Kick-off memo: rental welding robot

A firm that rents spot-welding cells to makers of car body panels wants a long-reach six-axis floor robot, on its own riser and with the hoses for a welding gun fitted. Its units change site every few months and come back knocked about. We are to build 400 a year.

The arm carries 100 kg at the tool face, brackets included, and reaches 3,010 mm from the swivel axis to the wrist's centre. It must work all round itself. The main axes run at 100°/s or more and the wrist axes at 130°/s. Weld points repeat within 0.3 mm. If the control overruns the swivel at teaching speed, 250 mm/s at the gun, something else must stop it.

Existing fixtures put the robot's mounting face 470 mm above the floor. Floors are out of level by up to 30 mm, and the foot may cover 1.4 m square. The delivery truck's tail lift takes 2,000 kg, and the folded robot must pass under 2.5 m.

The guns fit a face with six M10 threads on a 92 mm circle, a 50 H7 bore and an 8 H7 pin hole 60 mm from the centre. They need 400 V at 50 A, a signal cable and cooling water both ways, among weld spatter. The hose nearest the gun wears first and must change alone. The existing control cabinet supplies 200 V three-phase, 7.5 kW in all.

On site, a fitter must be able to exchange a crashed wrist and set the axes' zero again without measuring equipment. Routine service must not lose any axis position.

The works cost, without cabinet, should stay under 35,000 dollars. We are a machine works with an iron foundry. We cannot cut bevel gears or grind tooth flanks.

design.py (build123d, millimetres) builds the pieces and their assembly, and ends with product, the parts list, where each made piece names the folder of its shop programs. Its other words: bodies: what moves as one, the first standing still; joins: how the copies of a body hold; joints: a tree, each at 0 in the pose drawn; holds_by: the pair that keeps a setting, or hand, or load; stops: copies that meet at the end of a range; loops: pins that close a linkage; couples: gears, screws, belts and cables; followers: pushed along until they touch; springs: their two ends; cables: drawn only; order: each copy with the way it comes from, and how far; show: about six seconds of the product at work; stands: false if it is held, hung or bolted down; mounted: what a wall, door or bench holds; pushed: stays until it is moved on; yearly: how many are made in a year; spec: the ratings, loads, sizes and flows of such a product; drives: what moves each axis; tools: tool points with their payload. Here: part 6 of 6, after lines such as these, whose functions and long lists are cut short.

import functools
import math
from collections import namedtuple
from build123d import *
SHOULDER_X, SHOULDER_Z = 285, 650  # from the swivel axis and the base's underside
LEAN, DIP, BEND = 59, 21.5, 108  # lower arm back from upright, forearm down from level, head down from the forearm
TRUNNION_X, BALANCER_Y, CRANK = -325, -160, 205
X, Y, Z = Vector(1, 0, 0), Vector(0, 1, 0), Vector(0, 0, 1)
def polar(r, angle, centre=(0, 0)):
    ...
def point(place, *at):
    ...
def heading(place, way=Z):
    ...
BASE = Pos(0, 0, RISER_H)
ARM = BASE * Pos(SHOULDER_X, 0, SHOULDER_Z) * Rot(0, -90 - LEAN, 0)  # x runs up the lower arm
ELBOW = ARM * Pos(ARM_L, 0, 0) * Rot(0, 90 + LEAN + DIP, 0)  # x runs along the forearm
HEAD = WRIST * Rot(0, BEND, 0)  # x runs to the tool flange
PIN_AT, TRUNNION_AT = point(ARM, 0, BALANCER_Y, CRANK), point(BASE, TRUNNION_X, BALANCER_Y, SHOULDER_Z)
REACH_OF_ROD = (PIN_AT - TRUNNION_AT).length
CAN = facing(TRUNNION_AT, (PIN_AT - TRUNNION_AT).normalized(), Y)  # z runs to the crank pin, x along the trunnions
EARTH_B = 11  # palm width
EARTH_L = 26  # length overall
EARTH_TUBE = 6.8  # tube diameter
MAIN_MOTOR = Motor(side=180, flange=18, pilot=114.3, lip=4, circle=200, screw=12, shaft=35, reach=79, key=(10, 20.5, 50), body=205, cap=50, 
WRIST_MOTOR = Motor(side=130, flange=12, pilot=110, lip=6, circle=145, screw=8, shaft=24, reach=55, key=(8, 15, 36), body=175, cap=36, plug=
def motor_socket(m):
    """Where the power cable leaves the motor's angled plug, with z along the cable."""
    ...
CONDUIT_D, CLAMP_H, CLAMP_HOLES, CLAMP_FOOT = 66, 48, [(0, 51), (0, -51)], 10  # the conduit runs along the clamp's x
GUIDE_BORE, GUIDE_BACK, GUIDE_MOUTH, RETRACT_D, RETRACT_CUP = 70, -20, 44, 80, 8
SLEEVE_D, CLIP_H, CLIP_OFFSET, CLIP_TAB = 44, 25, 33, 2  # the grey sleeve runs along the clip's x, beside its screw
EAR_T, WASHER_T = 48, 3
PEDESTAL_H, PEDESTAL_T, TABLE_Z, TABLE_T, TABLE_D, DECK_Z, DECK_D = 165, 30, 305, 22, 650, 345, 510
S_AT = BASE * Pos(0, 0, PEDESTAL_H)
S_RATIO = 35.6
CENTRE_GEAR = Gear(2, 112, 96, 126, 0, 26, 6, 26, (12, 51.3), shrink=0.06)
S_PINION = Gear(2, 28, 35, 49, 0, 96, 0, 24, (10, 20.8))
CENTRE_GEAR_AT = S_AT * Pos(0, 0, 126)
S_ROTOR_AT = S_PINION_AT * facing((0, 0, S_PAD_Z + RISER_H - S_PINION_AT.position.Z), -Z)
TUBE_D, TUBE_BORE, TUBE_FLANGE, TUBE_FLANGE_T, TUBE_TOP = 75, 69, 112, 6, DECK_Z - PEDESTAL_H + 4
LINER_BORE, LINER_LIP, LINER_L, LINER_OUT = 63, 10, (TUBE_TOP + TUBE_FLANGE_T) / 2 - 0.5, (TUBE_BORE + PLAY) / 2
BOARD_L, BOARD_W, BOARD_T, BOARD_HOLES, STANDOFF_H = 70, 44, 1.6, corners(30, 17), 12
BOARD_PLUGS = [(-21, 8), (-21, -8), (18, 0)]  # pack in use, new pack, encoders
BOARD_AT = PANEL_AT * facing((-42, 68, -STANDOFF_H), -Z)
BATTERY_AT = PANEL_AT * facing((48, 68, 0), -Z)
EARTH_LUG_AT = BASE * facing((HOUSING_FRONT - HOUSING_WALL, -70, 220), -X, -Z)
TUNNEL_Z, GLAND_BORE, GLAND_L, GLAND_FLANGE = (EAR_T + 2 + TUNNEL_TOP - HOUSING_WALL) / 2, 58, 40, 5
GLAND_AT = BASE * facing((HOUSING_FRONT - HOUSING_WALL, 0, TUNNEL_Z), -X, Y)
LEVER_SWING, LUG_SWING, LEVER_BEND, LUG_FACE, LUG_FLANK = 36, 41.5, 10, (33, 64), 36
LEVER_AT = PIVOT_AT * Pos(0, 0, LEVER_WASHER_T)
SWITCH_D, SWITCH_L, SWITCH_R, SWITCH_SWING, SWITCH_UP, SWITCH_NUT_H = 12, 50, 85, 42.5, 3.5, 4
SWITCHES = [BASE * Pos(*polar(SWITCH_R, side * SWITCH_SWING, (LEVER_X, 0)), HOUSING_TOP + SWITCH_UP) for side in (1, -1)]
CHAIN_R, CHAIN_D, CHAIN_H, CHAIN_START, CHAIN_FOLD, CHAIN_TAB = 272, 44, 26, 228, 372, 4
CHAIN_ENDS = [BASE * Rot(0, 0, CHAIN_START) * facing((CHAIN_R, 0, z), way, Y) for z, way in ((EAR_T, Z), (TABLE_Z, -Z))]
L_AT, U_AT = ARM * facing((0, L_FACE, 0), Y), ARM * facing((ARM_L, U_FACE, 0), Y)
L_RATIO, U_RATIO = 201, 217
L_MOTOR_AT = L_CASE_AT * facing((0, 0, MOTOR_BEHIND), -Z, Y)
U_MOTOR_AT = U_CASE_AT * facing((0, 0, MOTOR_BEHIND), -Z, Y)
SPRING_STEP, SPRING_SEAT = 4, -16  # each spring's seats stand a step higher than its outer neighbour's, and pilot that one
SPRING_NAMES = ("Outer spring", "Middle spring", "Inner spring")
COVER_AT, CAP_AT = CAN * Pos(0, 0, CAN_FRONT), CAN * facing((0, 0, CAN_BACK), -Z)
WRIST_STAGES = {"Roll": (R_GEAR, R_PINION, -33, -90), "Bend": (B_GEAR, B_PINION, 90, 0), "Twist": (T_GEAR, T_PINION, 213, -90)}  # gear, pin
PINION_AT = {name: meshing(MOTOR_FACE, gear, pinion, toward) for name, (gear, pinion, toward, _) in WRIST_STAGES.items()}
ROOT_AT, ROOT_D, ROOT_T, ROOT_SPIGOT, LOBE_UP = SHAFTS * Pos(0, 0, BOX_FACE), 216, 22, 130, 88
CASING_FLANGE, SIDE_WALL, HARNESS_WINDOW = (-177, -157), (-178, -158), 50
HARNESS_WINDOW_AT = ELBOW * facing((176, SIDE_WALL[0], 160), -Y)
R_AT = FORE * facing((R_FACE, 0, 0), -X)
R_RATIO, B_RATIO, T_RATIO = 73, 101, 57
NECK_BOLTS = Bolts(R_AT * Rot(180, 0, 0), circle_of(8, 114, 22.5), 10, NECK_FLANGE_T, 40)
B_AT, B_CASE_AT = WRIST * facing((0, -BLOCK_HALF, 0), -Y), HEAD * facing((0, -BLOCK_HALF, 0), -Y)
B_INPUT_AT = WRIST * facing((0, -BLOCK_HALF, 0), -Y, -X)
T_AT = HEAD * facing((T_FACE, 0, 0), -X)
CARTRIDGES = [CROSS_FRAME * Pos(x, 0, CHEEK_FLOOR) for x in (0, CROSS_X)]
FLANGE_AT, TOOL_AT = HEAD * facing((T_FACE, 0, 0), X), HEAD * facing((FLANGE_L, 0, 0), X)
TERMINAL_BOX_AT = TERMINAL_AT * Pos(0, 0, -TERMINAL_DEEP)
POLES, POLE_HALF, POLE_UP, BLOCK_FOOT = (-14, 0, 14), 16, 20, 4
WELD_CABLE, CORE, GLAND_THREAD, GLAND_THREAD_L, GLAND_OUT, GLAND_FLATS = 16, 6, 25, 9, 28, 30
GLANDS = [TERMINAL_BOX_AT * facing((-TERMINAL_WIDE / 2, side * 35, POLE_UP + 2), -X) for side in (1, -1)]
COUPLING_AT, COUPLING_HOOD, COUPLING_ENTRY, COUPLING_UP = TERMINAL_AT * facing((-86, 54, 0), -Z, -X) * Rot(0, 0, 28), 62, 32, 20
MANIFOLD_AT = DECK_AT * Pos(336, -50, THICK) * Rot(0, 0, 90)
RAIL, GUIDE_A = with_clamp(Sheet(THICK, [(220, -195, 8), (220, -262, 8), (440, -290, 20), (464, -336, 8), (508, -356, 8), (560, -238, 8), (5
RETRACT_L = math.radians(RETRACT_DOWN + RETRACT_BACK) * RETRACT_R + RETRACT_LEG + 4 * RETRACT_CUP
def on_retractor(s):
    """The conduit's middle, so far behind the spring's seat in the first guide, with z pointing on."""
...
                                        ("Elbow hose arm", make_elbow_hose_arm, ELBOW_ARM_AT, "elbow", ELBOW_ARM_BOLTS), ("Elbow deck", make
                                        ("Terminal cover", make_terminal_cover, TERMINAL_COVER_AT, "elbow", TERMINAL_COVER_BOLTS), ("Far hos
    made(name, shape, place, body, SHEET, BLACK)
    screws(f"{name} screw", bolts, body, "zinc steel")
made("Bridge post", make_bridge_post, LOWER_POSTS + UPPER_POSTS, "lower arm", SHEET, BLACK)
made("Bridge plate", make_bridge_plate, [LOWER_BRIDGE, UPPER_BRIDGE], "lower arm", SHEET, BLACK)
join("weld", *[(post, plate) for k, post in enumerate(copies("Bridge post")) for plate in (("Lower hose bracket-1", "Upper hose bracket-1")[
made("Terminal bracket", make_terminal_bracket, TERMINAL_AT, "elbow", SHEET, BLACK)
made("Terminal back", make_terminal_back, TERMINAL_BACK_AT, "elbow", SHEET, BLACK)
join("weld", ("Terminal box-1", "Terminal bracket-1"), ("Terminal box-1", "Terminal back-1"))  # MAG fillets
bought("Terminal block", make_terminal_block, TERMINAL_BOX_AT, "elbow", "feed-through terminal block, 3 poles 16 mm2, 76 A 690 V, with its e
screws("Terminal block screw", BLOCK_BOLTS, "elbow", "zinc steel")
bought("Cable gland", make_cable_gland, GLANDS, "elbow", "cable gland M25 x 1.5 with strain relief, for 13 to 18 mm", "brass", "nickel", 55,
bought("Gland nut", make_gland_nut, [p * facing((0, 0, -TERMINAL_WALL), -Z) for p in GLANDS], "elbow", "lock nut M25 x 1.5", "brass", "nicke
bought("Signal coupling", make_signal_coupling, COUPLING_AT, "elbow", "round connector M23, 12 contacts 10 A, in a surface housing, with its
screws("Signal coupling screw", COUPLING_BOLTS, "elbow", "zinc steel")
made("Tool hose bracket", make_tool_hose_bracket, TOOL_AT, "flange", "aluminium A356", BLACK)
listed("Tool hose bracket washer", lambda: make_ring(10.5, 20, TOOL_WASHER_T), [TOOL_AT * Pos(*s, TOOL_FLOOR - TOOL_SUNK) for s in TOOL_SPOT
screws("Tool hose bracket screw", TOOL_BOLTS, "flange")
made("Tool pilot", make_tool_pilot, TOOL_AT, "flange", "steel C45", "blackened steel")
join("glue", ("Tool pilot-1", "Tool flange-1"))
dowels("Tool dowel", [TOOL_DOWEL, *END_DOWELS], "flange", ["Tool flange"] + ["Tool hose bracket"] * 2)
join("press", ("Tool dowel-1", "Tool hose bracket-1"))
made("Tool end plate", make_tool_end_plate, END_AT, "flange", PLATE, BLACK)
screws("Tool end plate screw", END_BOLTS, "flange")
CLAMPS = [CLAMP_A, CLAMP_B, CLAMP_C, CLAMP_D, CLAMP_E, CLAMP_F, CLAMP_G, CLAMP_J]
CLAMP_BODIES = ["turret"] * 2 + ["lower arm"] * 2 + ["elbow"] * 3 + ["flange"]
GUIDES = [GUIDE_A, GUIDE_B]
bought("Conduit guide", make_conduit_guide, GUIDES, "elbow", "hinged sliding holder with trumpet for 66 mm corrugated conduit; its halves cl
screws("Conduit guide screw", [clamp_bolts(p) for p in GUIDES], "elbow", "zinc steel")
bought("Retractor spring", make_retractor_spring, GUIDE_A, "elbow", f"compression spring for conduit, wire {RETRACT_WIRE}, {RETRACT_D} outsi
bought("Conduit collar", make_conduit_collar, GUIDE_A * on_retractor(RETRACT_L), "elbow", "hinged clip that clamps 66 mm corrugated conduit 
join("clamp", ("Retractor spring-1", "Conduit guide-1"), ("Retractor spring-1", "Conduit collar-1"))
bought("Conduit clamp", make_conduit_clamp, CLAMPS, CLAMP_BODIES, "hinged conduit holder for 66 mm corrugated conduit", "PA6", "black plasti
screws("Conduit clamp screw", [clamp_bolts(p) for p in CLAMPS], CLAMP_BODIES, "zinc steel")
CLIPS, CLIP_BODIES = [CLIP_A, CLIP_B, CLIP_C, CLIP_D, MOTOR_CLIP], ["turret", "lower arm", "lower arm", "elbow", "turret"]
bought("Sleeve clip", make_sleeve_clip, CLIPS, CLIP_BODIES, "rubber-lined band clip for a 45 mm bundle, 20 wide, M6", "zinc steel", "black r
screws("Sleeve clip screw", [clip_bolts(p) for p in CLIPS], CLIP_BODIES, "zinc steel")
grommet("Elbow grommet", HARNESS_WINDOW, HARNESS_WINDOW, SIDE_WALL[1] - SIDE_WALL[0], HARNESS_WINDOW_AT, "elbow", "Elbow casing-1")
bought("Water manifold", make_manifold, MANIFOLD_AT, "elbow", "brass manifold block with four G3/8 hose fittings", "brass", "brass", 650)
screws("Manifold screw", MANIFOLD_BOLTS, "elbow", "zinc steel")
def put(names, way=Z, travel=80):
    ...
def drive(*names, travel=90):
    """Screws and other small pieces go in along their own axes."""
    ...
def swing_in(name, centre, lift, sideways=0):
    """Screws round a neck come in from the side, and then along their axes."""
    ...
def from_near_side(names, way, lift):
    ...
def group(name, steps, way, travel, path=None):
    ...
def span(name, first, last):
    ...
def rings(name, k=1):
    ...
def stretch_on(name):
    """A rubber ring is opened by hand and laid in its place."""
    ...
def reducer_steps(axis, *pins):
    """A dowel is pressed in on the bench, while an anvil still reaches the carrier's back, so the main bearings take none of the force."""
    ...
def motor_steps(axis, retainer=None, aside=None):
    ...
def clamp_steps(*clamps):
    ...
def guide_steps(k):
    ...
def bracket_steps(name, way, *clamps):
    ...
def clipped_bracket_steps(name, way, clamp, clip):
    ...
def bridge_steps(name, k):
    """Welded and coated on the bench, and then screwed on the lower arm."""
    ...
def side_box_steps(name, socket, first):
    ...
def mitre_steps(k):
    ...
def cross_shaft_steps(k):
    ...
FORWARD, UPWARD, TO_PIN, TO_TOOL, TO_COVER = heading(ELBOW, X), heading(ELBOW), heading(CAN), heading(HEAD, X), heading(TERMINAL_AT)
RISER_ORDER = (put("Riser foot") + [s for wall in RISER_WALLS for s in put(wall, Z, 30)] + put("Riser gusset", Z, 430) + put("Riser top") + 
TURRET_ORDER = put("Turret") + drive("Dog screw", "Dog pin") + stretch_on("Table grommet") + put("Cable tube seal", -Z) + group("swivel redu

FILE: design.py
BASE_ORDER = (put("Base") + put("Cable tube", Z, 20) + stretch_on("Cable tube O-ring") + drive("Cable tube liner-1", travel=130) + drive("Overrun switch", "Chain end-1") + drive("Switch nut", travel=40) + drive(*span("Chain end screw", 1, 2))
              + drive("Stop buffer", travel=22) + drive("Shelf post") + put("Chain shelf") + drive("Shelf screw") + put("Harness gland", -X, 170) + drive("Harness gland screw", travel=130) + put("Earth lug", -X, 130) + drive("Earth lug screw", travel=130)
              + put("Drum rear shell", Z, 260) + put("Drum side shell-1", Z, 60) + put("Drum side shell-2", Z, 60) + drive("Drum rim screw") + put("Drum seam strip", Z, 230) + drive("Drum seam screw")
              + drive("Side box flange", "Side box angle") + drive("Flange rim screw", "Flange seam screw", "Side box angle screw")
              + group("turret", TURRET_ORDER, Z, 220) + drive("Swivel carrier screw") + drive("Cable tube liner-2", travel=100) + put("Lever washer") + put("Stop lever") + put("Lever friction washer") + put("Lever pivot"))
PANEL_ORDER = put("Connector plate") + put("Signal socket, Power socket, Arm power socket", -X) + drive("Panel socket screw")
BATTERY_ORDER = put("Battery plate") + put("Board standoff", X) + drive(*span("Board screw", 5, 8)) + put("Battery board", X) + drive(*span("Board screw", 1, 4)) + put("Battery pack", X) + drive("Battery screw")
ROD_ORDER = (put("Balancer rod") + put("Balancer piston", -TO_PIN) + drive("Piston screw") + [step for name in SPRING_NAMES[::-1] for step in put(name, TO_PIN, 500)] + put("Spring guide", TO_PIN, 420)
             + group("front cover", put("Balancer front cover") + put("Balancer bush", TO_PIN), TO_PIN, 220)
             + put("Rod stud", TO_PIN) + group("rod eye", put("Balancer rod eye") + put("Rod eye bearing-1", -Y) + put("Rod eye bearing-2", Y) + drive("Grease nipple-7"), TO_PIN, 40))
BALANCER_ORDER = put("Balancer housing") + drive("Trunnion washer") + put("Trunnion bearing-1", -Y) + put("Trunnion bearing-2", Y) + group("spring pack", ROD_ORDER, TO_PIN, 420) + drive("Front cover screw")
FOREARM_ORDER = (put("Forearm") + stretch_on("Forearm O-ring") + group("roll shaft", put("Roll shaft") + put("Roll shaft collar-1", -FORWARD) + put("Roll shaft collar-2", FORWARD, 110), -FORWARD, 1100)
                 + put(rings("Roll shaft bearing", 2), FORWARD, 110) + put("Roll shaft seal-2", FORWARD) + put("Seal sleeve-2", FORWARD, 90)
                 + put(rings("Roll shaft bearing"), -FORWARD) + put("Roll shaft seal-1", -FORWARD) + put("Seal sleeve-1", -FORWARD) + drive("Roll gear key") + put("Roll gear", -FORWARD) + drive("Roll gear screw")
                 + group("bend shaft", put("Bend shaft") + put("Twist shaft bearing-1", -FORWARD, 160) + put("Twist gear bearing", -FORWARD) + put("Twist shaft bearing-2", FORWARD, 160) + put("Twist shaft bearing-3", FORWARD), -FORWARD, 1300)
                 + put(rings("Bend shaft bearing"), -FORWARD) + put(rings("Bend shaft bearing", 2), FORWARD) + put("Bend shaft seal", FORWARD) + drive("Bend gear key") + put("Bend gear", -FORWARD) + drive("Bend gear screw")
                 + [{"put": ["Roll input key-1"], "path": [UPWARD * 6, FORWARD * 60]}] + put("Twist shaft", -FORWARD, 1350) + put("End washer-1", FORWARD) + put("Twist shaft circlip", FORWARD)
                 + put("Thrust bearing-1", -FORWARD) + drive("Gear key") + put("Twist gear", -FORWARD) + drive("Twist gear screw"))
NECK_ORDER = (put("Bend spindle") + put("Twist spindle bearing-1", FORWARD) + put("Twist spindle bearing-2", -FORWARD) + put(rings("Neck bearing"), -FORWARD, 100) + put("Neck sleeve", -FORWARD, 100) + put(rings("Neck bearing", 2), -FORWARD, 100)
              + put("Bend mitre shim-1", FORWARD) + put("Bend mitre gear-1", FORWARD) + drive("Bend mitre screw-1") + put("Thrust bearing-2", FORWARD)
              + group("twist spindle", put("Twist spindle") + put("Twist mitre shim-1", FORWARD) + drive("Twist mitre key-1") + mitre_steps(1), FORWARD, 170) + put("End washer-2", -FORWARD)
              + put("Twist coupling", -FORWARD) + drive("Coupling screw-2") + put("Bend coupling", -FORWARD, 110) + drive("Coupling screw-1"))
WRIST_ORDER = (put("Wrist base") + group("neck", NECK_ORDER, -FORWARD, 220) + drive("Neck sleeve screw") + stretch_on("Neck O-ring") + put(rings("Head support bearing"), Y) + put("Head support seal", Y) + put("Wrist head", TO_TOOL, 200) + drive("Grease nipple-6", "Grease plug-6", "Gauge screw")
               + group("bend reducer", reducer_steps("Bend") + stretch_on("Bend carrier O-ring") + put("Bend mitre shim-2", Y) + put("Bend mitre gear-2", Y) + drive("Bend mitre screw-2"), -Y, 130) + drive("Bend carrier screw", "Bend case screw")
               + group("round cover", put("Round cover") + stretch_on("Round cover O-ring"), -Y, 80) + drive("Round cover screw") + cross_shaft_steps(1) + cross_shaft_steps(2) + drive("Cartridge screw") + put("Gear cover", Y) + drive("Gear cover screw")
               + group("twist reducer", reducer_steps("Twist") + put("Twist mitre shim-4", -TO_TOOL) + drive("Twist mitre key-4") + mitre_steps(4), TO_TOOL, 70) + drive("Twist case screw", *span("Grease plug", 7, 12), "Blanking plug-7", "Blanking plug-9")
               + group("tool flange", put("Tool flange") + drive("Wrist dowel-2"), TO_TOOL, 80) + drive("Tool flange screw"))
TERMINAL_ORDER = (put("Terminal back") + put("Terminal box", TO_COVER) + put("Terminal bracket", TO_COVER) + drive("Signal coupling", travel=100) + drive("Signal coupling screw", travel=100) + drive("Cable gland")
                  + [{"put": [c], "path": [heading(place_of(c)) * 40, UPWARD * -25 * side, TO_COVER * 120]} for c, side in zip(copies("Gland nut"), (1, -1))] + put("Terminal block", TO_COVER, 100) + drive("Terminal block screw", travel=100))
ORDER = (RISER_ORDER + group("base and turret", BASE_ORDER, Z, 60) + side_box_steps("Near side box", "Welding socket", 1) + side_box_steps("Far side box", "Water socket", 5) + drive("Side box screw")
         + swing_in("Base washer", BASE, 30) + swing_in("Base screw", BASE, 85) + group("connector plate", PANEL_ORDER, -X, 40) + drive("Connector plate screw") + group("battery plate", BATTERY_ORDER, -X, 40) + drive("Battery plate screw")
         + drive(*span("Grease nipple", 1, 2), *span("Grease plug", 1, 2)) + bracket_steps("Sleeve bracket", Z) + drive("Sleeve clip-5", travel=8) + drive("Sleeve clip screw-5", travel=12) + motor_steps("Swivel", "Pinion plug")
         + group("shoulder reducer", reducer_steps("Shoulder", "Main dowel-2"), -Y, 130) + drive("Shoulder case screw") + motor_steps("Shoulder") + put("Motor guard") + drive("Motor guard screw")
         + group("balancer", BALANCER_ORDER, Z, 400)[:1] + put("Lower arm", -Y, 260) + drive(*span("Hub screw", 1, 21), *span("Large hub screw", 1, 6), *span("Blanking plug", 1, 6))
         + [{"put": ["@balancer"], "from": -TO_PIN, "travel": 700}] + drive("Trunnion pin", "Crank pin") + drive("Trunnion screw", "Crank pin screw", *span("Grease plug", 13, 14)) + put("Balancer rear cap", -TO_PIN) + drive("Rear cap screw")
         + group("elbow", put("Elbow casing") + group("elbow reducer", reducer_steps("Elbow", "Main dowel-3"), -Y, 120) + drive("Elbow case screw", "Main dowel-4"), Y, 40) + drive(*span("Hub screw", 22, 42), *span("Large hub screw", 7, 12)) + motor_steps("Elbow")
         + group("forearm", FOREARM_ORDER, FORWARD, 130) + swing_in("Forearm washer", ROOT_AT, 10, 8) + swing_in("Forearm screw", ROOT_AT, 55, 8) + drive("Forearm lobe screw") + put("Tail bearing", -FORWARD, 140)
         + motor_steps("Bend", "Pinion washer-1", UPWARD) + motor_steps("Twist", "Pinion washer-2") + motor_steps("Roll", "Tail pin") + drive(*span("Grease nipple", 3, 5), *span("Grease plug", 3, 5), "Blanking plug-8")
         + group("roll reducer", reducer_steps("Roll", "Wrist dowel-1"), FORWARD, 290) + drive("Roll case screw") + group("wrist", WRIST_ORDER, FORWARD, 80) + swing_in("Wrist base screw", NECK_BOLTS.place, 45, 8)
         + group("turret hose plate", put("Turret hose plate") + clipped_bracket_steps("Turret hose strip", Y, 2, 1) + clamp_steps(1), -Y, 80) + drive("Turret hose plate screw")
         + bridge_steps("Lower hose bracket", 1) + bridge_steps("Upper hose bracket", 2) + stretch_on("Elbow grommet") + clipped_bracket_steps("Elbow hose arm", FORWARD, 5, 4) + bracket_steps("Elbow deck", UPWARD, 6, 7)
         + group("terminal box", TERMINAL_ORDER, UPWARD, 60) + [{"put": [c], "path": [UPWARD * 32, TO_COVER * 200]} for c in copies("Terminal box screw")] + bracket_steps("Terminal cover", TO_COVER) + put("Water manifold", UPWARD) + drive("Manifold screw")
         + bracket_steps("Far hose rail", Y) + guide_steps(1) + bracket_steps("Forearm hose hanger", Y) + guide_steps(2) + [{"put": ["Retractor spring-1"], "path": [heading(GUIDE_A, -X) * 2 * RETRACT_CUP, Y * 120]}] + put("Conduit collar", heading(place_of("Conduit collar-1")), 30)
         + from_near_side("Tool pilot", TO_TOOL, 10) + from_near_side("Tool dowel-1", TO_TOOL, 10) + group("tool bracket", put("Tool hose bracket") + drive(*span("Tool dowel", 2, 3)), TO_TOOL, 0, [TO_TOOL * 10, -Y * 400])
         + [step for c in copies("Tool hose bracket washer", "Tool hose bracket screw") for step in from_near_side(c, TO_TOOL, 50)] + group("tool end plate", put("Tool end plate") + clamp_steps(8), TO_TOOL, 0, [TO_TOOL * 10, -Y * 400]) + drive("Tool end plate screw", travel=40))


# ---------------------------------------------------------------- cables and hoses
FRAMES = {"base": BASE, "turret": BASE, "lower arm": ARM, "elbow": ELBOW, "flange": HEAD}


def via(body, *spots):
    """Points in a body's own frame."""
    return [(body, point(FRAMES[body], *s), None) for s in spots]


def at_port(body, place, way=Z, *offset):
    return [(body, point(place, *offset) if offset else place.position, heading(place, way))]


def in_clamp(k, sense=1):
    return [(CLAMP_BODIES[k - 1], point(CLAMPS[k - 1], sense * x, 0, CLAMP_H), heading(CLAMPS[k - 1], X * sense)) for x in (-22, 22)]


def in_guide(k):
    return [spot for x in (GUIDE_BACK, GUIDE_MOUTH) for spot in at_port("elbow", GUIDES[k - 1], X, x, 0, CLAMP_H)]


def in_chain_end(k):
    """The leads run into the lower end piece from the sockets, and out of the upper one to the table's slot."""
    body, sense = ("base", 1) if k == 1 else ("turret", -1)
    return [spot for x in (-14, 26)[::sense] for spot in at_port(body, CHAIN_ENDS[k - 1], X * sense, x, 0, CHAIN_H)]


def in_clip(k, sense=1):
    return [(CLIP_BODIES[k - 1], point(CLIPS[k - 1], sense * x, -CLIP_OFFSET, CLIP_H), heading(CLIPS[k - 1], X * sense)) for x in (-11, 11)]


def directed(way):
    """Where no direction is given, a cable runs from the point before toward the point after."""
    spots = [at for _, at, _ in way]
    legs = [(b - a).normalized() for a, b in zip(spots, spots[1:])]
    return [(body, at, fixed or (before + after).normalized()) for (body, at, fixed), before, after in zip(way, [legs[0], *legs], [*legs, legs[-1]])]


def strand(bundle, r, angle):
    """One cable's way inside a bundle, at a radius and an angle that starts from straight up."""
    points, (u, v) = directed(bundle), polar(r, angle)
    before, way = points[0][2], []
    up = before.cross(Z).cross(before).normalized()
    for body, at, ahead in points:
        up, before = up - (before + ahead) * up.dot(ahead) / (1 + before.dot(ahead)), ahead
        way.append((body, at + up * u + ahead.cross(up) * v, ahead))
    return way


def cable(d, finish, way):
    return {"d": d, "finish": finish, "through": [list(p) for p in directed(way)]}


def power_plug(axis, body, m):
    return at_port(body, place_of(f"{axis} motor stator-1") * motor_socket(m), -Z)


def encoder_plug(axis, body, m):
    return at_port(body, place_of(f"{axis} motor stator-1"), -X, 58, 0, -m.body - m.cap / 2)


# The controller stands in a cabinet of its own, with the six amplifiers, the brake supply and the two-channel stop circuit.
# Each motor takes three phases 200 V from its own amplifier, with earth, and 24 V for its brake, which closes when the stop circuit opens.
# Power socket: shoulder 4.4 kW, 33 A rated, 85 A peak, and swivel 3.7 kW, 28 A rated, 75 A peak, on 100 A contacts; the six brakes' feeds (1.5 A, in the wrist 0.6 A) on 16 A contacts.
# Arm power socket: elbow 3.7 kW, 28 A rated, 75 A peak, on 100 A contacts; roll, bend and twist 1.3 kW, 11 A rated, 28 A peak, and the brakes' returns, on 40 A contacts.
#   The main motors' cables are 4 x 10 mm2 and 2 x 1 mm2, good for 35 A in this bundle of six; the wrist motors' are 4 x 2.5 mm2 and 2 x 0.75 mm2, good for 14 A.
#   The cabinet fuses each circuit. The motors' earth cores earth turret and elbow casing, and the base has an earth wire and screw of its own.
# Signal socket: 5 V 1.2 A and one serial pair for each encoder; 24 V 0.1 A for each overrun switch, whose two outputs go to the stop circuit's safety inputs and open when the stop lever comes over it.
#   3.6 V from the battery pack, through the battery board, joins each encoder cable at this socket and keeps the counts.
# Welding socket: 400 V 50 A for the gun's transformer, on 3 x 10 mm2 through the terminal box, which the earth core earths, and its signal cable, through the coupling.
# Water socket: cooling water out and back. Their leads end at the wrist, where the gun goes on.
MAIN_CABLE, WRIST_CABLE, LEAD = 19, 12, "black rubber"
# The harness is torsion cable, for 180 degrees a metre. From the gland in the base to the first clips on the turret every lead has a metre to twist in; up to the tube's mouth they share a sleeve.
TURN_R, TUBE_MOUTH, HARNESS_D, ELBOW_LEADS_OFF = 70, PEDESTAL_H + TUBE_TOP + LINER_LIP, 56, 6
IN_GLAND = [spot for z in (-GLAND_L / 2, -GLAND_L) for spot in at_port("base", GLAND_AT, -Z, 0, 0, z)]
HARNESS = IN_GLAND + [("base", point(BASE, -TURN_R, 0, TUNNEL_Z), X), ("base", point(BASE, 0, 0, TUNNEL_Z + TURN_R), Z), ("turret", point(BASE, 0, 0, TUBE_MOUTH), Z)]
TO_TURRET = strand(HARNESS, ELBOW_LEADS_OFF, 0)
TO_MAIN_MOTORS = via("turret", (12, 6, 476), (32, 20, 544), (78, 46, 560), (122, 60, 512)) + in_clip(5)
# Across the shoulder both runs bow outward, which gives them their slack for the whole range.
SLEEVE = (via("turret", (16, -180, 386), (22, -256, 416), (56, -314, 450)) + in_clip(1, -1) + via("turret", (190, -340, 480), (262, -380, 528), (296, -420, 618))
          + via("lower arm", (40, -428, -58), (176, -366, -32), (262, -324, 6)) + in_clip(2, -1) + via("lower arm", (543, -321, 21), (697, -321, 28)) + in_clip(3, -1) + via("lower arm", (900, -321, 36), (984, -323, 68), (1071, -324, 118), (1154, -324, 133), (1200, -324, 92))
          + via("elbow", (-42, -324, -22), (-8, -324, 34), (56, -324, 88)) + in_clip(4))
# The leads pass through the casing's side wall, and run back under the near motor.
IN_WINDOW = [spot for z in (4, SIDE_WALL[0] - SIDE_WALL[1] - 2) for spot in at_port("elbow", HARNESS_WINDOW_AT, -Z, 0, 0, z)]
TO_ELBOW = TO_TURRET + via("turret", (-8, -26, 412), (-4, -96, 410)) + SLEEVE + via("elbow", (170, -302, 162), (182, -246, 164)) + IN_WINDOW + via("elbow", (162, -108, 152), (116, -76, 146), (40, -66, 146), (-16, -62, 148))
IN_RETRACTOR = [spot for k in range(5, 0, -1) for spot in at_port("elbow", GUIDE_A * on_retractor(RETRACT_L * k / 5), -Z)]
TO_TOOL_WAY = (in_clamp(7, -1) + via("elbow", (42, 84, 464), (40, 182, 438), (92, 280, 340), (136, 312, 160), (156, 272, -20), (204, 228, -118)) + IN_RETRACTOR + in_guide(1)
               + via("elbow", (660, 204, 318), (820, 176, 294), (1000, 146, 262)) + in_guide(2) + via("elbow", (1340, 148, 244), (1466, 190, 222))
               + via("flange", (116, 212, 10), (190, 216, 94), (274, 204, 112), (308, 160, 48)) + [("flange", point(END_AT, END_CLAMP_X, -TOOL_HALF - 8, -CLAMP_H), -Y)] + in_clamp(8))
UP_THE_ARM = (in_clamp(1) + via("turret", (-290, -404, 464), (-250, -466, 432), (-162, -472, 398), (-37, -442, 436)) + in_clamp(2) + via("turret", (214, -448, 540), (300, -516, 648))
              + via("lower arm", (48, -518, -72), (184, -454, -36)) + in_clamp(3) + via("lower arm", (552, -399, 60), (718, -399, 48)) + in_clamp(4)
              + via("lower arm", (940, -400, 60), (1033, -400, 128), (1146, -400, 170), (1216, -401, 128)) + via("elbow", (-76, -402, -38), (-13, -402, 43)) + in_clamp(5) + via("elbow", (196, -396, 178), (266, -348, 242), (294, -244, 296)) + in_clamp(6))
CHAIN_LOW, CHAIN_HIGH = EAR_T + CHAIN_H, TABLE_Z - CHAIN_H
CHAIN = (in_chain_end(1) + via("base", *[(*polar(CHAIN_R, a), CHAIN_LOW) for a in range(CHAIN_START + 24, CHAIN_FOLD + 1, 24)])
         + via("base", *[(*polar(CHAIN_R, CHAIN_FOLD + math.degrees(ahead / CHAIN_R)), (CHAIN_LOW + CHAIN_HIGH) / 2 + up) for ahead, up in (polar((CHAIN_HIGH - CHAIN_LOW) / 2, a) for a in (-45, 0, 45))])
         + via("turret", *[(*polar(CHAIN_R, a), CHAIN_HIGH) for a in range(CHAIN_FOLD, CHAIN_START, -24)]) + in_chain_end(2))
DRUM_LOOP = CHAIN + via("turret", (*polar(281, 208), 286), (*polar(287, 198), 330), (*polar(290, 198), 385), (-290, -140, 432), (-302, -210, 452))
HOSE_WAY = DRUM_LOOP + UP_THE_ARM


def from_socket(kind, across, up):
    return at_port("base", place_of(f"{kind} socket-1"), -Z, across, up, -14)


def feed(d, socket, bundle, r, angle, ending):
    """From a socket's insert, along a bundle, to a plug."""
    lean = heading(place_of(f"{socket} socket-1"), Y).Z
    return cable(d, LEAD, from_socket(socket, 0, lean * (polar(r, angle)[0] - 18)) + strand(bundle, r, angle) + ending)


def water_hose(side, angle):
    """From the far side box to the manifold, and on from there to the wrist."""
    fitting = lambda y: at_port("elbow", MANIFOLD_AT, Y, 14 * side, y, 16)
    return [cable(12, "#1f7f86 plastic", from_socket("Water", 0, 10 * side) + via("base", (-350, 150, 100 + 10 * side), (-284, 108, 116 + 9 * side), (-266, 50, 158 + 8 * side), (-268, -50, 158 + 8 * side), (-244, -140, 104 + 8 * side)) + strand(HOSE_WAY, 16, angle)
                  + via("elbow", (400, -160 + 8 * side, 412 + 8 * side), (432 + 10 * side, -104 + 8 * side, 430)) + fitting(-44)),
            cable(12, "#1f7f86 plastic", fitting(34) + via("elbow", (226, -10 + 12 * side, 452)) + strand(TO_TOOL_WAY, 16, angle) + via("flange", (308 + 8 * side, -128, 16), (278 + 8 * side, -138, -22 + 8 * side), (250 + 8 * side, -122, -58 + 8 * side)))]


def in_gland(k, sense):
    return [spot for z in (-GLAND_THREAD_L, GLAND_OUT)[::sense] for spot in at_port("elbow", GLANDS[k - 1], Z * sense, 0, 0, z)]


def weld_core(k, pole, finish):
    """From the cable's end in its gland to a pole of the terminal block."""
    side = (1, -1)[k - 1]
    return cable(CORE, finish, at_port("elbow", GLANDS[k - 1], -Z, 0, side * pole / 3, -GLAND_THREAD_L) + at_port("elbow", TERMINAL_BOX_AT, Y * -side, pole, side * (POLE_HALF - 3), POLE_UP))


def board_plug(k, pin=0):
    return at_port("base", BOARD_AT, Z if k == 2 else -Z, BOARD_PLUGS[k][0] + 2.5 * pin, BOARD_PLUGS[k][1], BOARD_T + 7)  # JST XH


CABLES = [
    feed(MAIN_CABLE, "Power", TO_TURRET, 22.5, 207, strand(TO_MAIN_MOTORS, 10, 90) + via("turret", (182, 90, 388), (166, 130, 384)) + power_plug("Swivel", "turret", MAIN_MOTOR)),
    feed(MAIN_CABLE, "Power", TO_TURRET, 22.5, 153, strand(TO_MAIN_MOTORS, 10, 270) + via("turret", (200, 50, 396), (258, 58, 398), (285, 68, 440)) + power_plug("Shoulder", "turret", MAIN_MOTOR)),
    feed(MAIN_CABLE, "Arm power", TO_ELBOW, 0, 0, via("elbow", (-104, -56, 112), (-152, -46, 10), (-122, -46, -104), (-80, -70, -142), (-40, -88, -142)) + power_plug("Elbow", "elbow", MAIN_MOTOR)),
    feed(WRIST_CABLE, "Arm power", TO_ELBOW, 15.7, 0, via("elbow", (-54, -30, 190), (-48, 30, 258), (-32, 110, 306), (10, 174, 338)) + power_plug("Roll", "elbow", WRIST_MOTOR)),
    feed(WRIST_CABLE, "Arm power", TO_ELBOW, 15.7, 48, via("elbow", (-50, -40, 196), (-32, -22, 262), (6, -40, 310), (28, -84, 350), (42, -106, 380)) + power_plug("Bend", "elbow", WRIST_MOTOR)),
    feed(WRIST_CABLE, "Arm power", TO_ELBOW, 15.7, -48, via("elbow", (-56, -20, 166), (-52, 60, 186), (-30, 136, 194), (14, 180, 195)) + power_plug("Twist", "elbow", WRIST_MOTOR)),
    feed(7, "Signal", TO_TURRET, 22.5, -110, strand(TO_MAIN_MOTORS, 15, 180) + via("turret", (160, 84, 402), (136, 100, 440), (118, 106, 540), (122, 126, 612)) + encoder_plug("Swivel", "turret", MAIN_MOTOR)),
    feed(7, "Signal", TO_TURRET, 22.5, 110, strand(TO_MAIN_MOTORS, 15, 0) + via("turret", (206, 92, 428), (222, 200, 480), (272, 274, 528)) + encoder_plug("Shoulder", "turret", MAIN_MOTOR)),
    feed(7, "Signal", TO_ELBOW, 13.2, 88, via("elbow", (-84, -20, 132), (-126, 90, 30), (-86, 124, -84), (-28, 120, -104)) + encoder_plug("Elbow", "elbow", MAIN_MOTOR)),
    feed(7, "Signal", TO_ELBOW, 13.2, -88, via("elbow", (-44, -20, 196), (-32, 50, 286), (-20, 122, 320), (2, 132, 324)) + encoder_plug("Roll", "elbow", WRIST_MOTOR)),
    feed(7, "Signal", TO_ELBOW, 13.2, 119, via("elbow", (-38, -44, 200), (-22, -44, 284), (-10, -64, 320), (8, -86, 324)) + encoder_plug("Bend", "elbow", WRIST_MOTOR)),
    feed(7, "Signal", TO_ELBOW, 13.2, -119, via("elbow", (-42, -20, 156), (-32, 60, 166), (-20, 122, 172), (2, 132, 174)) + encoder_plug("Twist", "elbow", WRIST_MOTOR)),
    *[cable(1.2, finish, at_port("base", BATTERY_AT, Z, 0, 20 * side, 20) + via("base", (-462, -10, 229 + 14 * side), (-464, 24, 224 + 8 * side)) + board_plug(0, pin)) for finish, side, pin in (("red plastic", 1, 0), ("black plastic", -1, 1))],
    cable(3, "red plastic", board_plug(2) + via("base", (-458, 66, 204), (-458, 82, 164)) + at_port("base", place_of("Signal socket-1"), Z, 8, -44, -14)),
    *[cable(4, LEAD, at_port("base", place, -Z, 0, 0, -SWITCH_L) + via("base", *way) + at_port("base", place_of("Signal socket-1"), Z, -8, along, -14))
      for place, way, along in zip(SWITCHES, ([(-424, 60, 200), (-456, 64, 160)], [(-422, -30, 200), (-450, 46, 160)]), (-44, -36))],
    cable(6, "#9bc22e plastic", from_socket("Power", 8, 44) + via("base", (-446, -80, 148), (-410, -72, 160)) + at_port("base", EARTH_LUG_AT, -X, EARTH_L - EARTH_B / 2, 0, EARTH_TUBE / 2)),
    *water_hose(1, 60), *water_hose(-1, -60),
    cable(WELD_CABLE, LEAD, from_socket("Welding", 0, -10) + via("base", (-380, -172, 96), (-284, -130, 96)) + strand(HOSE_WAY, 14, 180) + via("elbow", (372, -160, 442), (336, -100, 492), (262, -56, 512), (196, -14, 518), (182, 40, 516), (216, 76, 514)) + in_gland(1, -1)),
    *[weld_core(k, pole, finish) for k in (1, 2) for pole, finish in zip(POLES, ("#7a4a28 plastic", "black plastic", "#9bc22e plastic"))],
    cable(WELD_CABLE, LEAD, in_gland(2, 1) + via("elbow", (204, 66, 448)) + strand(TO_TOOL_WAY, 14, 180) + via("flange", (308, -140, 16), (264, -152, -38), (206, -138, -92), (196, -108, -104))),
    cable(7, LEAD, from_socket("Welding", 0, 16) + via("base", (-380, -172, 120), (-280, -130, 120)) + strand(HOSE_WAY, 18, 0) + via("elbow", (348, -150, 440), (292, -60, 466), (246, 0, 466), (240, 42, 474)) + at_port("elbow", COUPLING_AT, Y, 0, -COUPLING_ENTRY, COUPLING_UP)),
    cable(7, LEAD, at_port("elbow", COUPLING_AT, X, COUPLING_HOOD, 0, COUPLING_UP) + via("elbow", (186, 16, 584), (152, 6, 570), (160, 6, 534), (206, 14, 500), (192, 36, 484)) + strand(TO_TOOL_WAY, 22, 0) + via("flange", (290, -112, 0), (260, -116, -24), (224, -112, -70))),
    cable(GLAND_BORE, LEAD, IN_GLAND),  # its rubber insert
    cable(HARNESS_D, "#8f8c82 fabric", HARNESS[1:]),
    cable(SLEEVE_D, LEAD, in_clip(5)),  # a rubber bush fills the clip
    cable(CHAIN_D, "black plastic", CHAIN),
    cable(SLEEVE_D, "#8f8c82 fabric", SLEEVE),
    cable(CONDUIT_D, "black plastic", UP_THE_ARM),
    cable(CONDUIT_D, "black plastic", TO_TOOL_WAY),
]

# ---------------------------------------------------------------- the product
def hinge(name, on, moves, place, span=None, way=Z):
    return {"name": name, "type": "hinge", "on": on, "moves": moves, "at": place.position, "axis": heading(place, way), **({"range": span} if span else {})}


def geared(follows, drives, ratio, between, **more):
    return {"follows": follows, "drive": drives, "ratio": ratio, "between": [f"{n}-1" if n in PIECES else n for n in between], **more}


def axis_drive(joint, rated, peak, speed, **more):
    return {"joint": joint, "by": [f"{joint.capitalize()} motor stator-1", f"{joint.capitalize()} motor rotor-1"], "rated": rated, "peak": peak, "speed": speed, "brake": True, **more}


FOLD = 90 - LEAN - DIP - 90  # the forearm against square to the lower arm
ROD_SHORT, ROD_LONG = SHOULDER_X - TRUNNION_X - CRANK, math.dist((0, 0), polar(CRANK, 76, (TRUNNION_X - SHOULDER_X, 0)))
BODIES = {"base": []}
for name, piece in PIECES.items():
    for copy, body in zip(copies(name), piece.bodies):
        BODIES.setdefault(body, []).append(copy)

product = {
    "name": "Six-axis heavy payload industrial arm, 100 kg at 3 m, on its riser",
    "yearly": 400,
    "pieces": {name: piece.entry for name, piece in PIECES.items()},
    "bodies": BODIES,
    "joins": JOINS,
    "joints": [
        hinge("swivel", "base", "turret", S_AT, [-180, 180]),
        hinge("shoulder", "turret", "lower arm", L_AT, [LEAN - 60, LEAN + 76]),
        hinge("elbow", "lower arm", "elbow", U_AT, [-82.5 - FOLD, 154 - FOLD], -Z),
        # roll and twist each run through their whole range; with the hose package fitted, the controller also keeps their sum within one turn each way
        hinge("roll", "elbow", "wrist", R_AT, [-360, 360], -Z),
        hinge("bend", "wrist", "head", B_AT, [-130 - BEND, 130 - BEND], -Z),
        hinge("twist", "head", "flange", FLANGE_AT, [-360, 360]),
        {**hinge("stop lever", "base", "stop lever", LEVER_AT, [-LEVER_SWING, LEVER_SWING]), "holds_by": ["Lever friction washer-1", "Stop lever-1"]},
        hinge("balancer", "turret", "balancer", CAN, way=X),
        {"name": "balancer rod", "type": "slide", "on": "balancer", "moves": "balancer rod", "at": COVER_AT.position, "axis": TO_PIN, "range": [ROD_SHORT - REACH_OF_ROD - 1, ROD_LONG - REACH_OF_ROD + 1]},
        hinge("swivel input", "turret", "swivel input", CENTRE_GEAR_AT),
        hinge("swivel rotor", "turret", "swivel rotor", S_ROTOR_AT, way=-Z),
        hinge("shoulder rotor", "turret", "shoulder rotor", L_MOTOR_AT, way=-Z),
        hinge("elbow rotor", "elbow", "elbow rotor", U_MOTOR_AT),
        *[hinge(f"{axis.lower()} rotor", "elbow", f"{axis.lower()} rotor", PINION_AT[axis]) for axis in WRIST_STAGES],
        *[hinge(f"{axis.lower()} shaft", "elbow", f"{axis.lower()} shaft", ROOT_AT) for axis in WRIST_STAGES],
        hinge("bend input", "head", "bend input", B_INPUT_AT),
        *[hinge(body, "head", body, place) for body, place in zip(CROSS_BODIES, CARTRIDGES)],
        hinge("twist input", "head", "twist input", T_AT, way=-Z),
    ],
    "stops": [{"joint": "stop lever", "at": side * LEVER_SWING, "between": ["Stop lever-1", buffer]} for side, buffer in zip((1, -1), copies("Stop buffer"))],
    "followers": [{"joint": "stop lever", "between": ["Stop lever-1", "Turret-1"], "pushed": True}],
    "loops": [{"between": ["balancer rod", "lower arm"], "at": PIN_AT, "axis": Y}],
    "springs": [{"copy": f"{name}-1", "from": ["balancer rod", place_of(f"{name}-1").position], "to": ["balancer", point(COVER_AT, 0, 0, -k * SPRING_STEP)]} for k, name in enumerate(SPRING_NAMES)],
    # The wrist is a differential: the bend and twist shafts also turn once with each turn of roll, and the twist shaft once with each turn of bend.
    "couples": [
        geared("swivel input", "swivel", S_RATIO, ["Swivel reducer input", "Swivel reducer carrier"], unit=True),
        geared("swivel rotor", "swivel input", -CENTRE_GEAR.teeth / S_PINION.teeth, ["Swivel pinion", "Centre gear"]),
        geared("shoulder rotor", "shoulder", L_RATIO, ["Shoulder reducer input", "Shoulder reducer carrier"], unit=True),
        geared("elbow rotor", "elbow", -U_RATIO, ["Elbow reducer input", "Elbow reducer carrier"], unit=True),
        geared("roll shaft", "roll", R_RATIO, ["Roll reducer input", "Roll reducer carrier"], unit=True),
        geared("bend input", "bend", 1 - B_RATIO, ["Bend reducer input", "Bend reducer carrier"], unit=True),
        geared("bend shaft", "bend input", B_RATIO / (B_RATIO - 1), ["Bend mitre gear-1", "Bend mitre gear-2"]),
        geared("twist input", "twist", T_RATIO, ["Twist reducer input", "Twist reducer carrier"], unit=True),
        geared("second cross shaft", "twist input", -1, ["Twist mitre gear-3", "Twist mitre gear-4"]),
        geared("first cross shaft", "second cross shaft", -1, ["Cross gear-1", "Cross gear-2"]),
        geared("twist shaft", "first cross shaft", 1, ["Twist mitre gear-1", "Twist mitre gear-2"]),
        *[geared(f"{axis.lower()} rotor", f"{axis.lower()} shaft", -gear.teeth / pinion.teeth, [f"{axis} pinion", f"{axis} gear"]) for axis, (gear, pinion, *_) in WRIST_STAGES.items()],
    ],
    # rated: the lower of the reducer's rating and the motor's torque through the gearing at 80%. The balancer adds up to 4,700 N m at the shoulder.
    # The twist motor turns with roll as well as with bend
    "drives": [axis_drive("swivel", 2650, 7000, 110), axis_drive("shoulder", 4400, 11000, 110), axis_drive("elbow", 3720, 9300, 110),
               axis_drive("roll", 830, 2000, 175), axis_drive("bend", 830, 2000, 145, **{"with": "roll"}), axis_drive("twist", 490, 1200, 240, **{"with": "bend"})],
    "tools": [{"on": "Tool flange-1", "at": TOOL_AT.position, "payload_kg": 100}],
    "cables": CABLES,
    "order": ORDER,  # the spring pack is closed in a press, and two jacking screws hold its rod out until the pins are in
    "show": [{"move": {"shoulder": 60, "elbow": 80, "bend": -30}, "seconds": 1.4}, {"move": {"swivel": -95, "shoulder": 95, "elbow": 70, "bend": -55, "twist": 90}, "seconds": 1.3},
             {"move": {"shoulder": 65, "elbow": 95, "roll": 90, "bend": -140}, "seconds": 1}, {"move": {"swivel": 60, "shoulder": 90, "elbow": 75, "roll": 0, "bend": -50, "twist": -90}, "seconds": 1.5},
             {"move": {"swivel": 0, "shoulder": 0, "elbow": 0, "bend": 0, "twist": 0}, "seconds": 1.5}],
    "stands": False,
    "mounted": ["Riser foot-1"],  # it stands on its twelve jack screws, each with a floor anchor through it
    "spec": {"grams": 1800000, "volts": 200, "watts": 7500, "mates": [["Tool flange-1", "PCD 92"], ["Tool end plate-1", "PCD 92"]]},
}
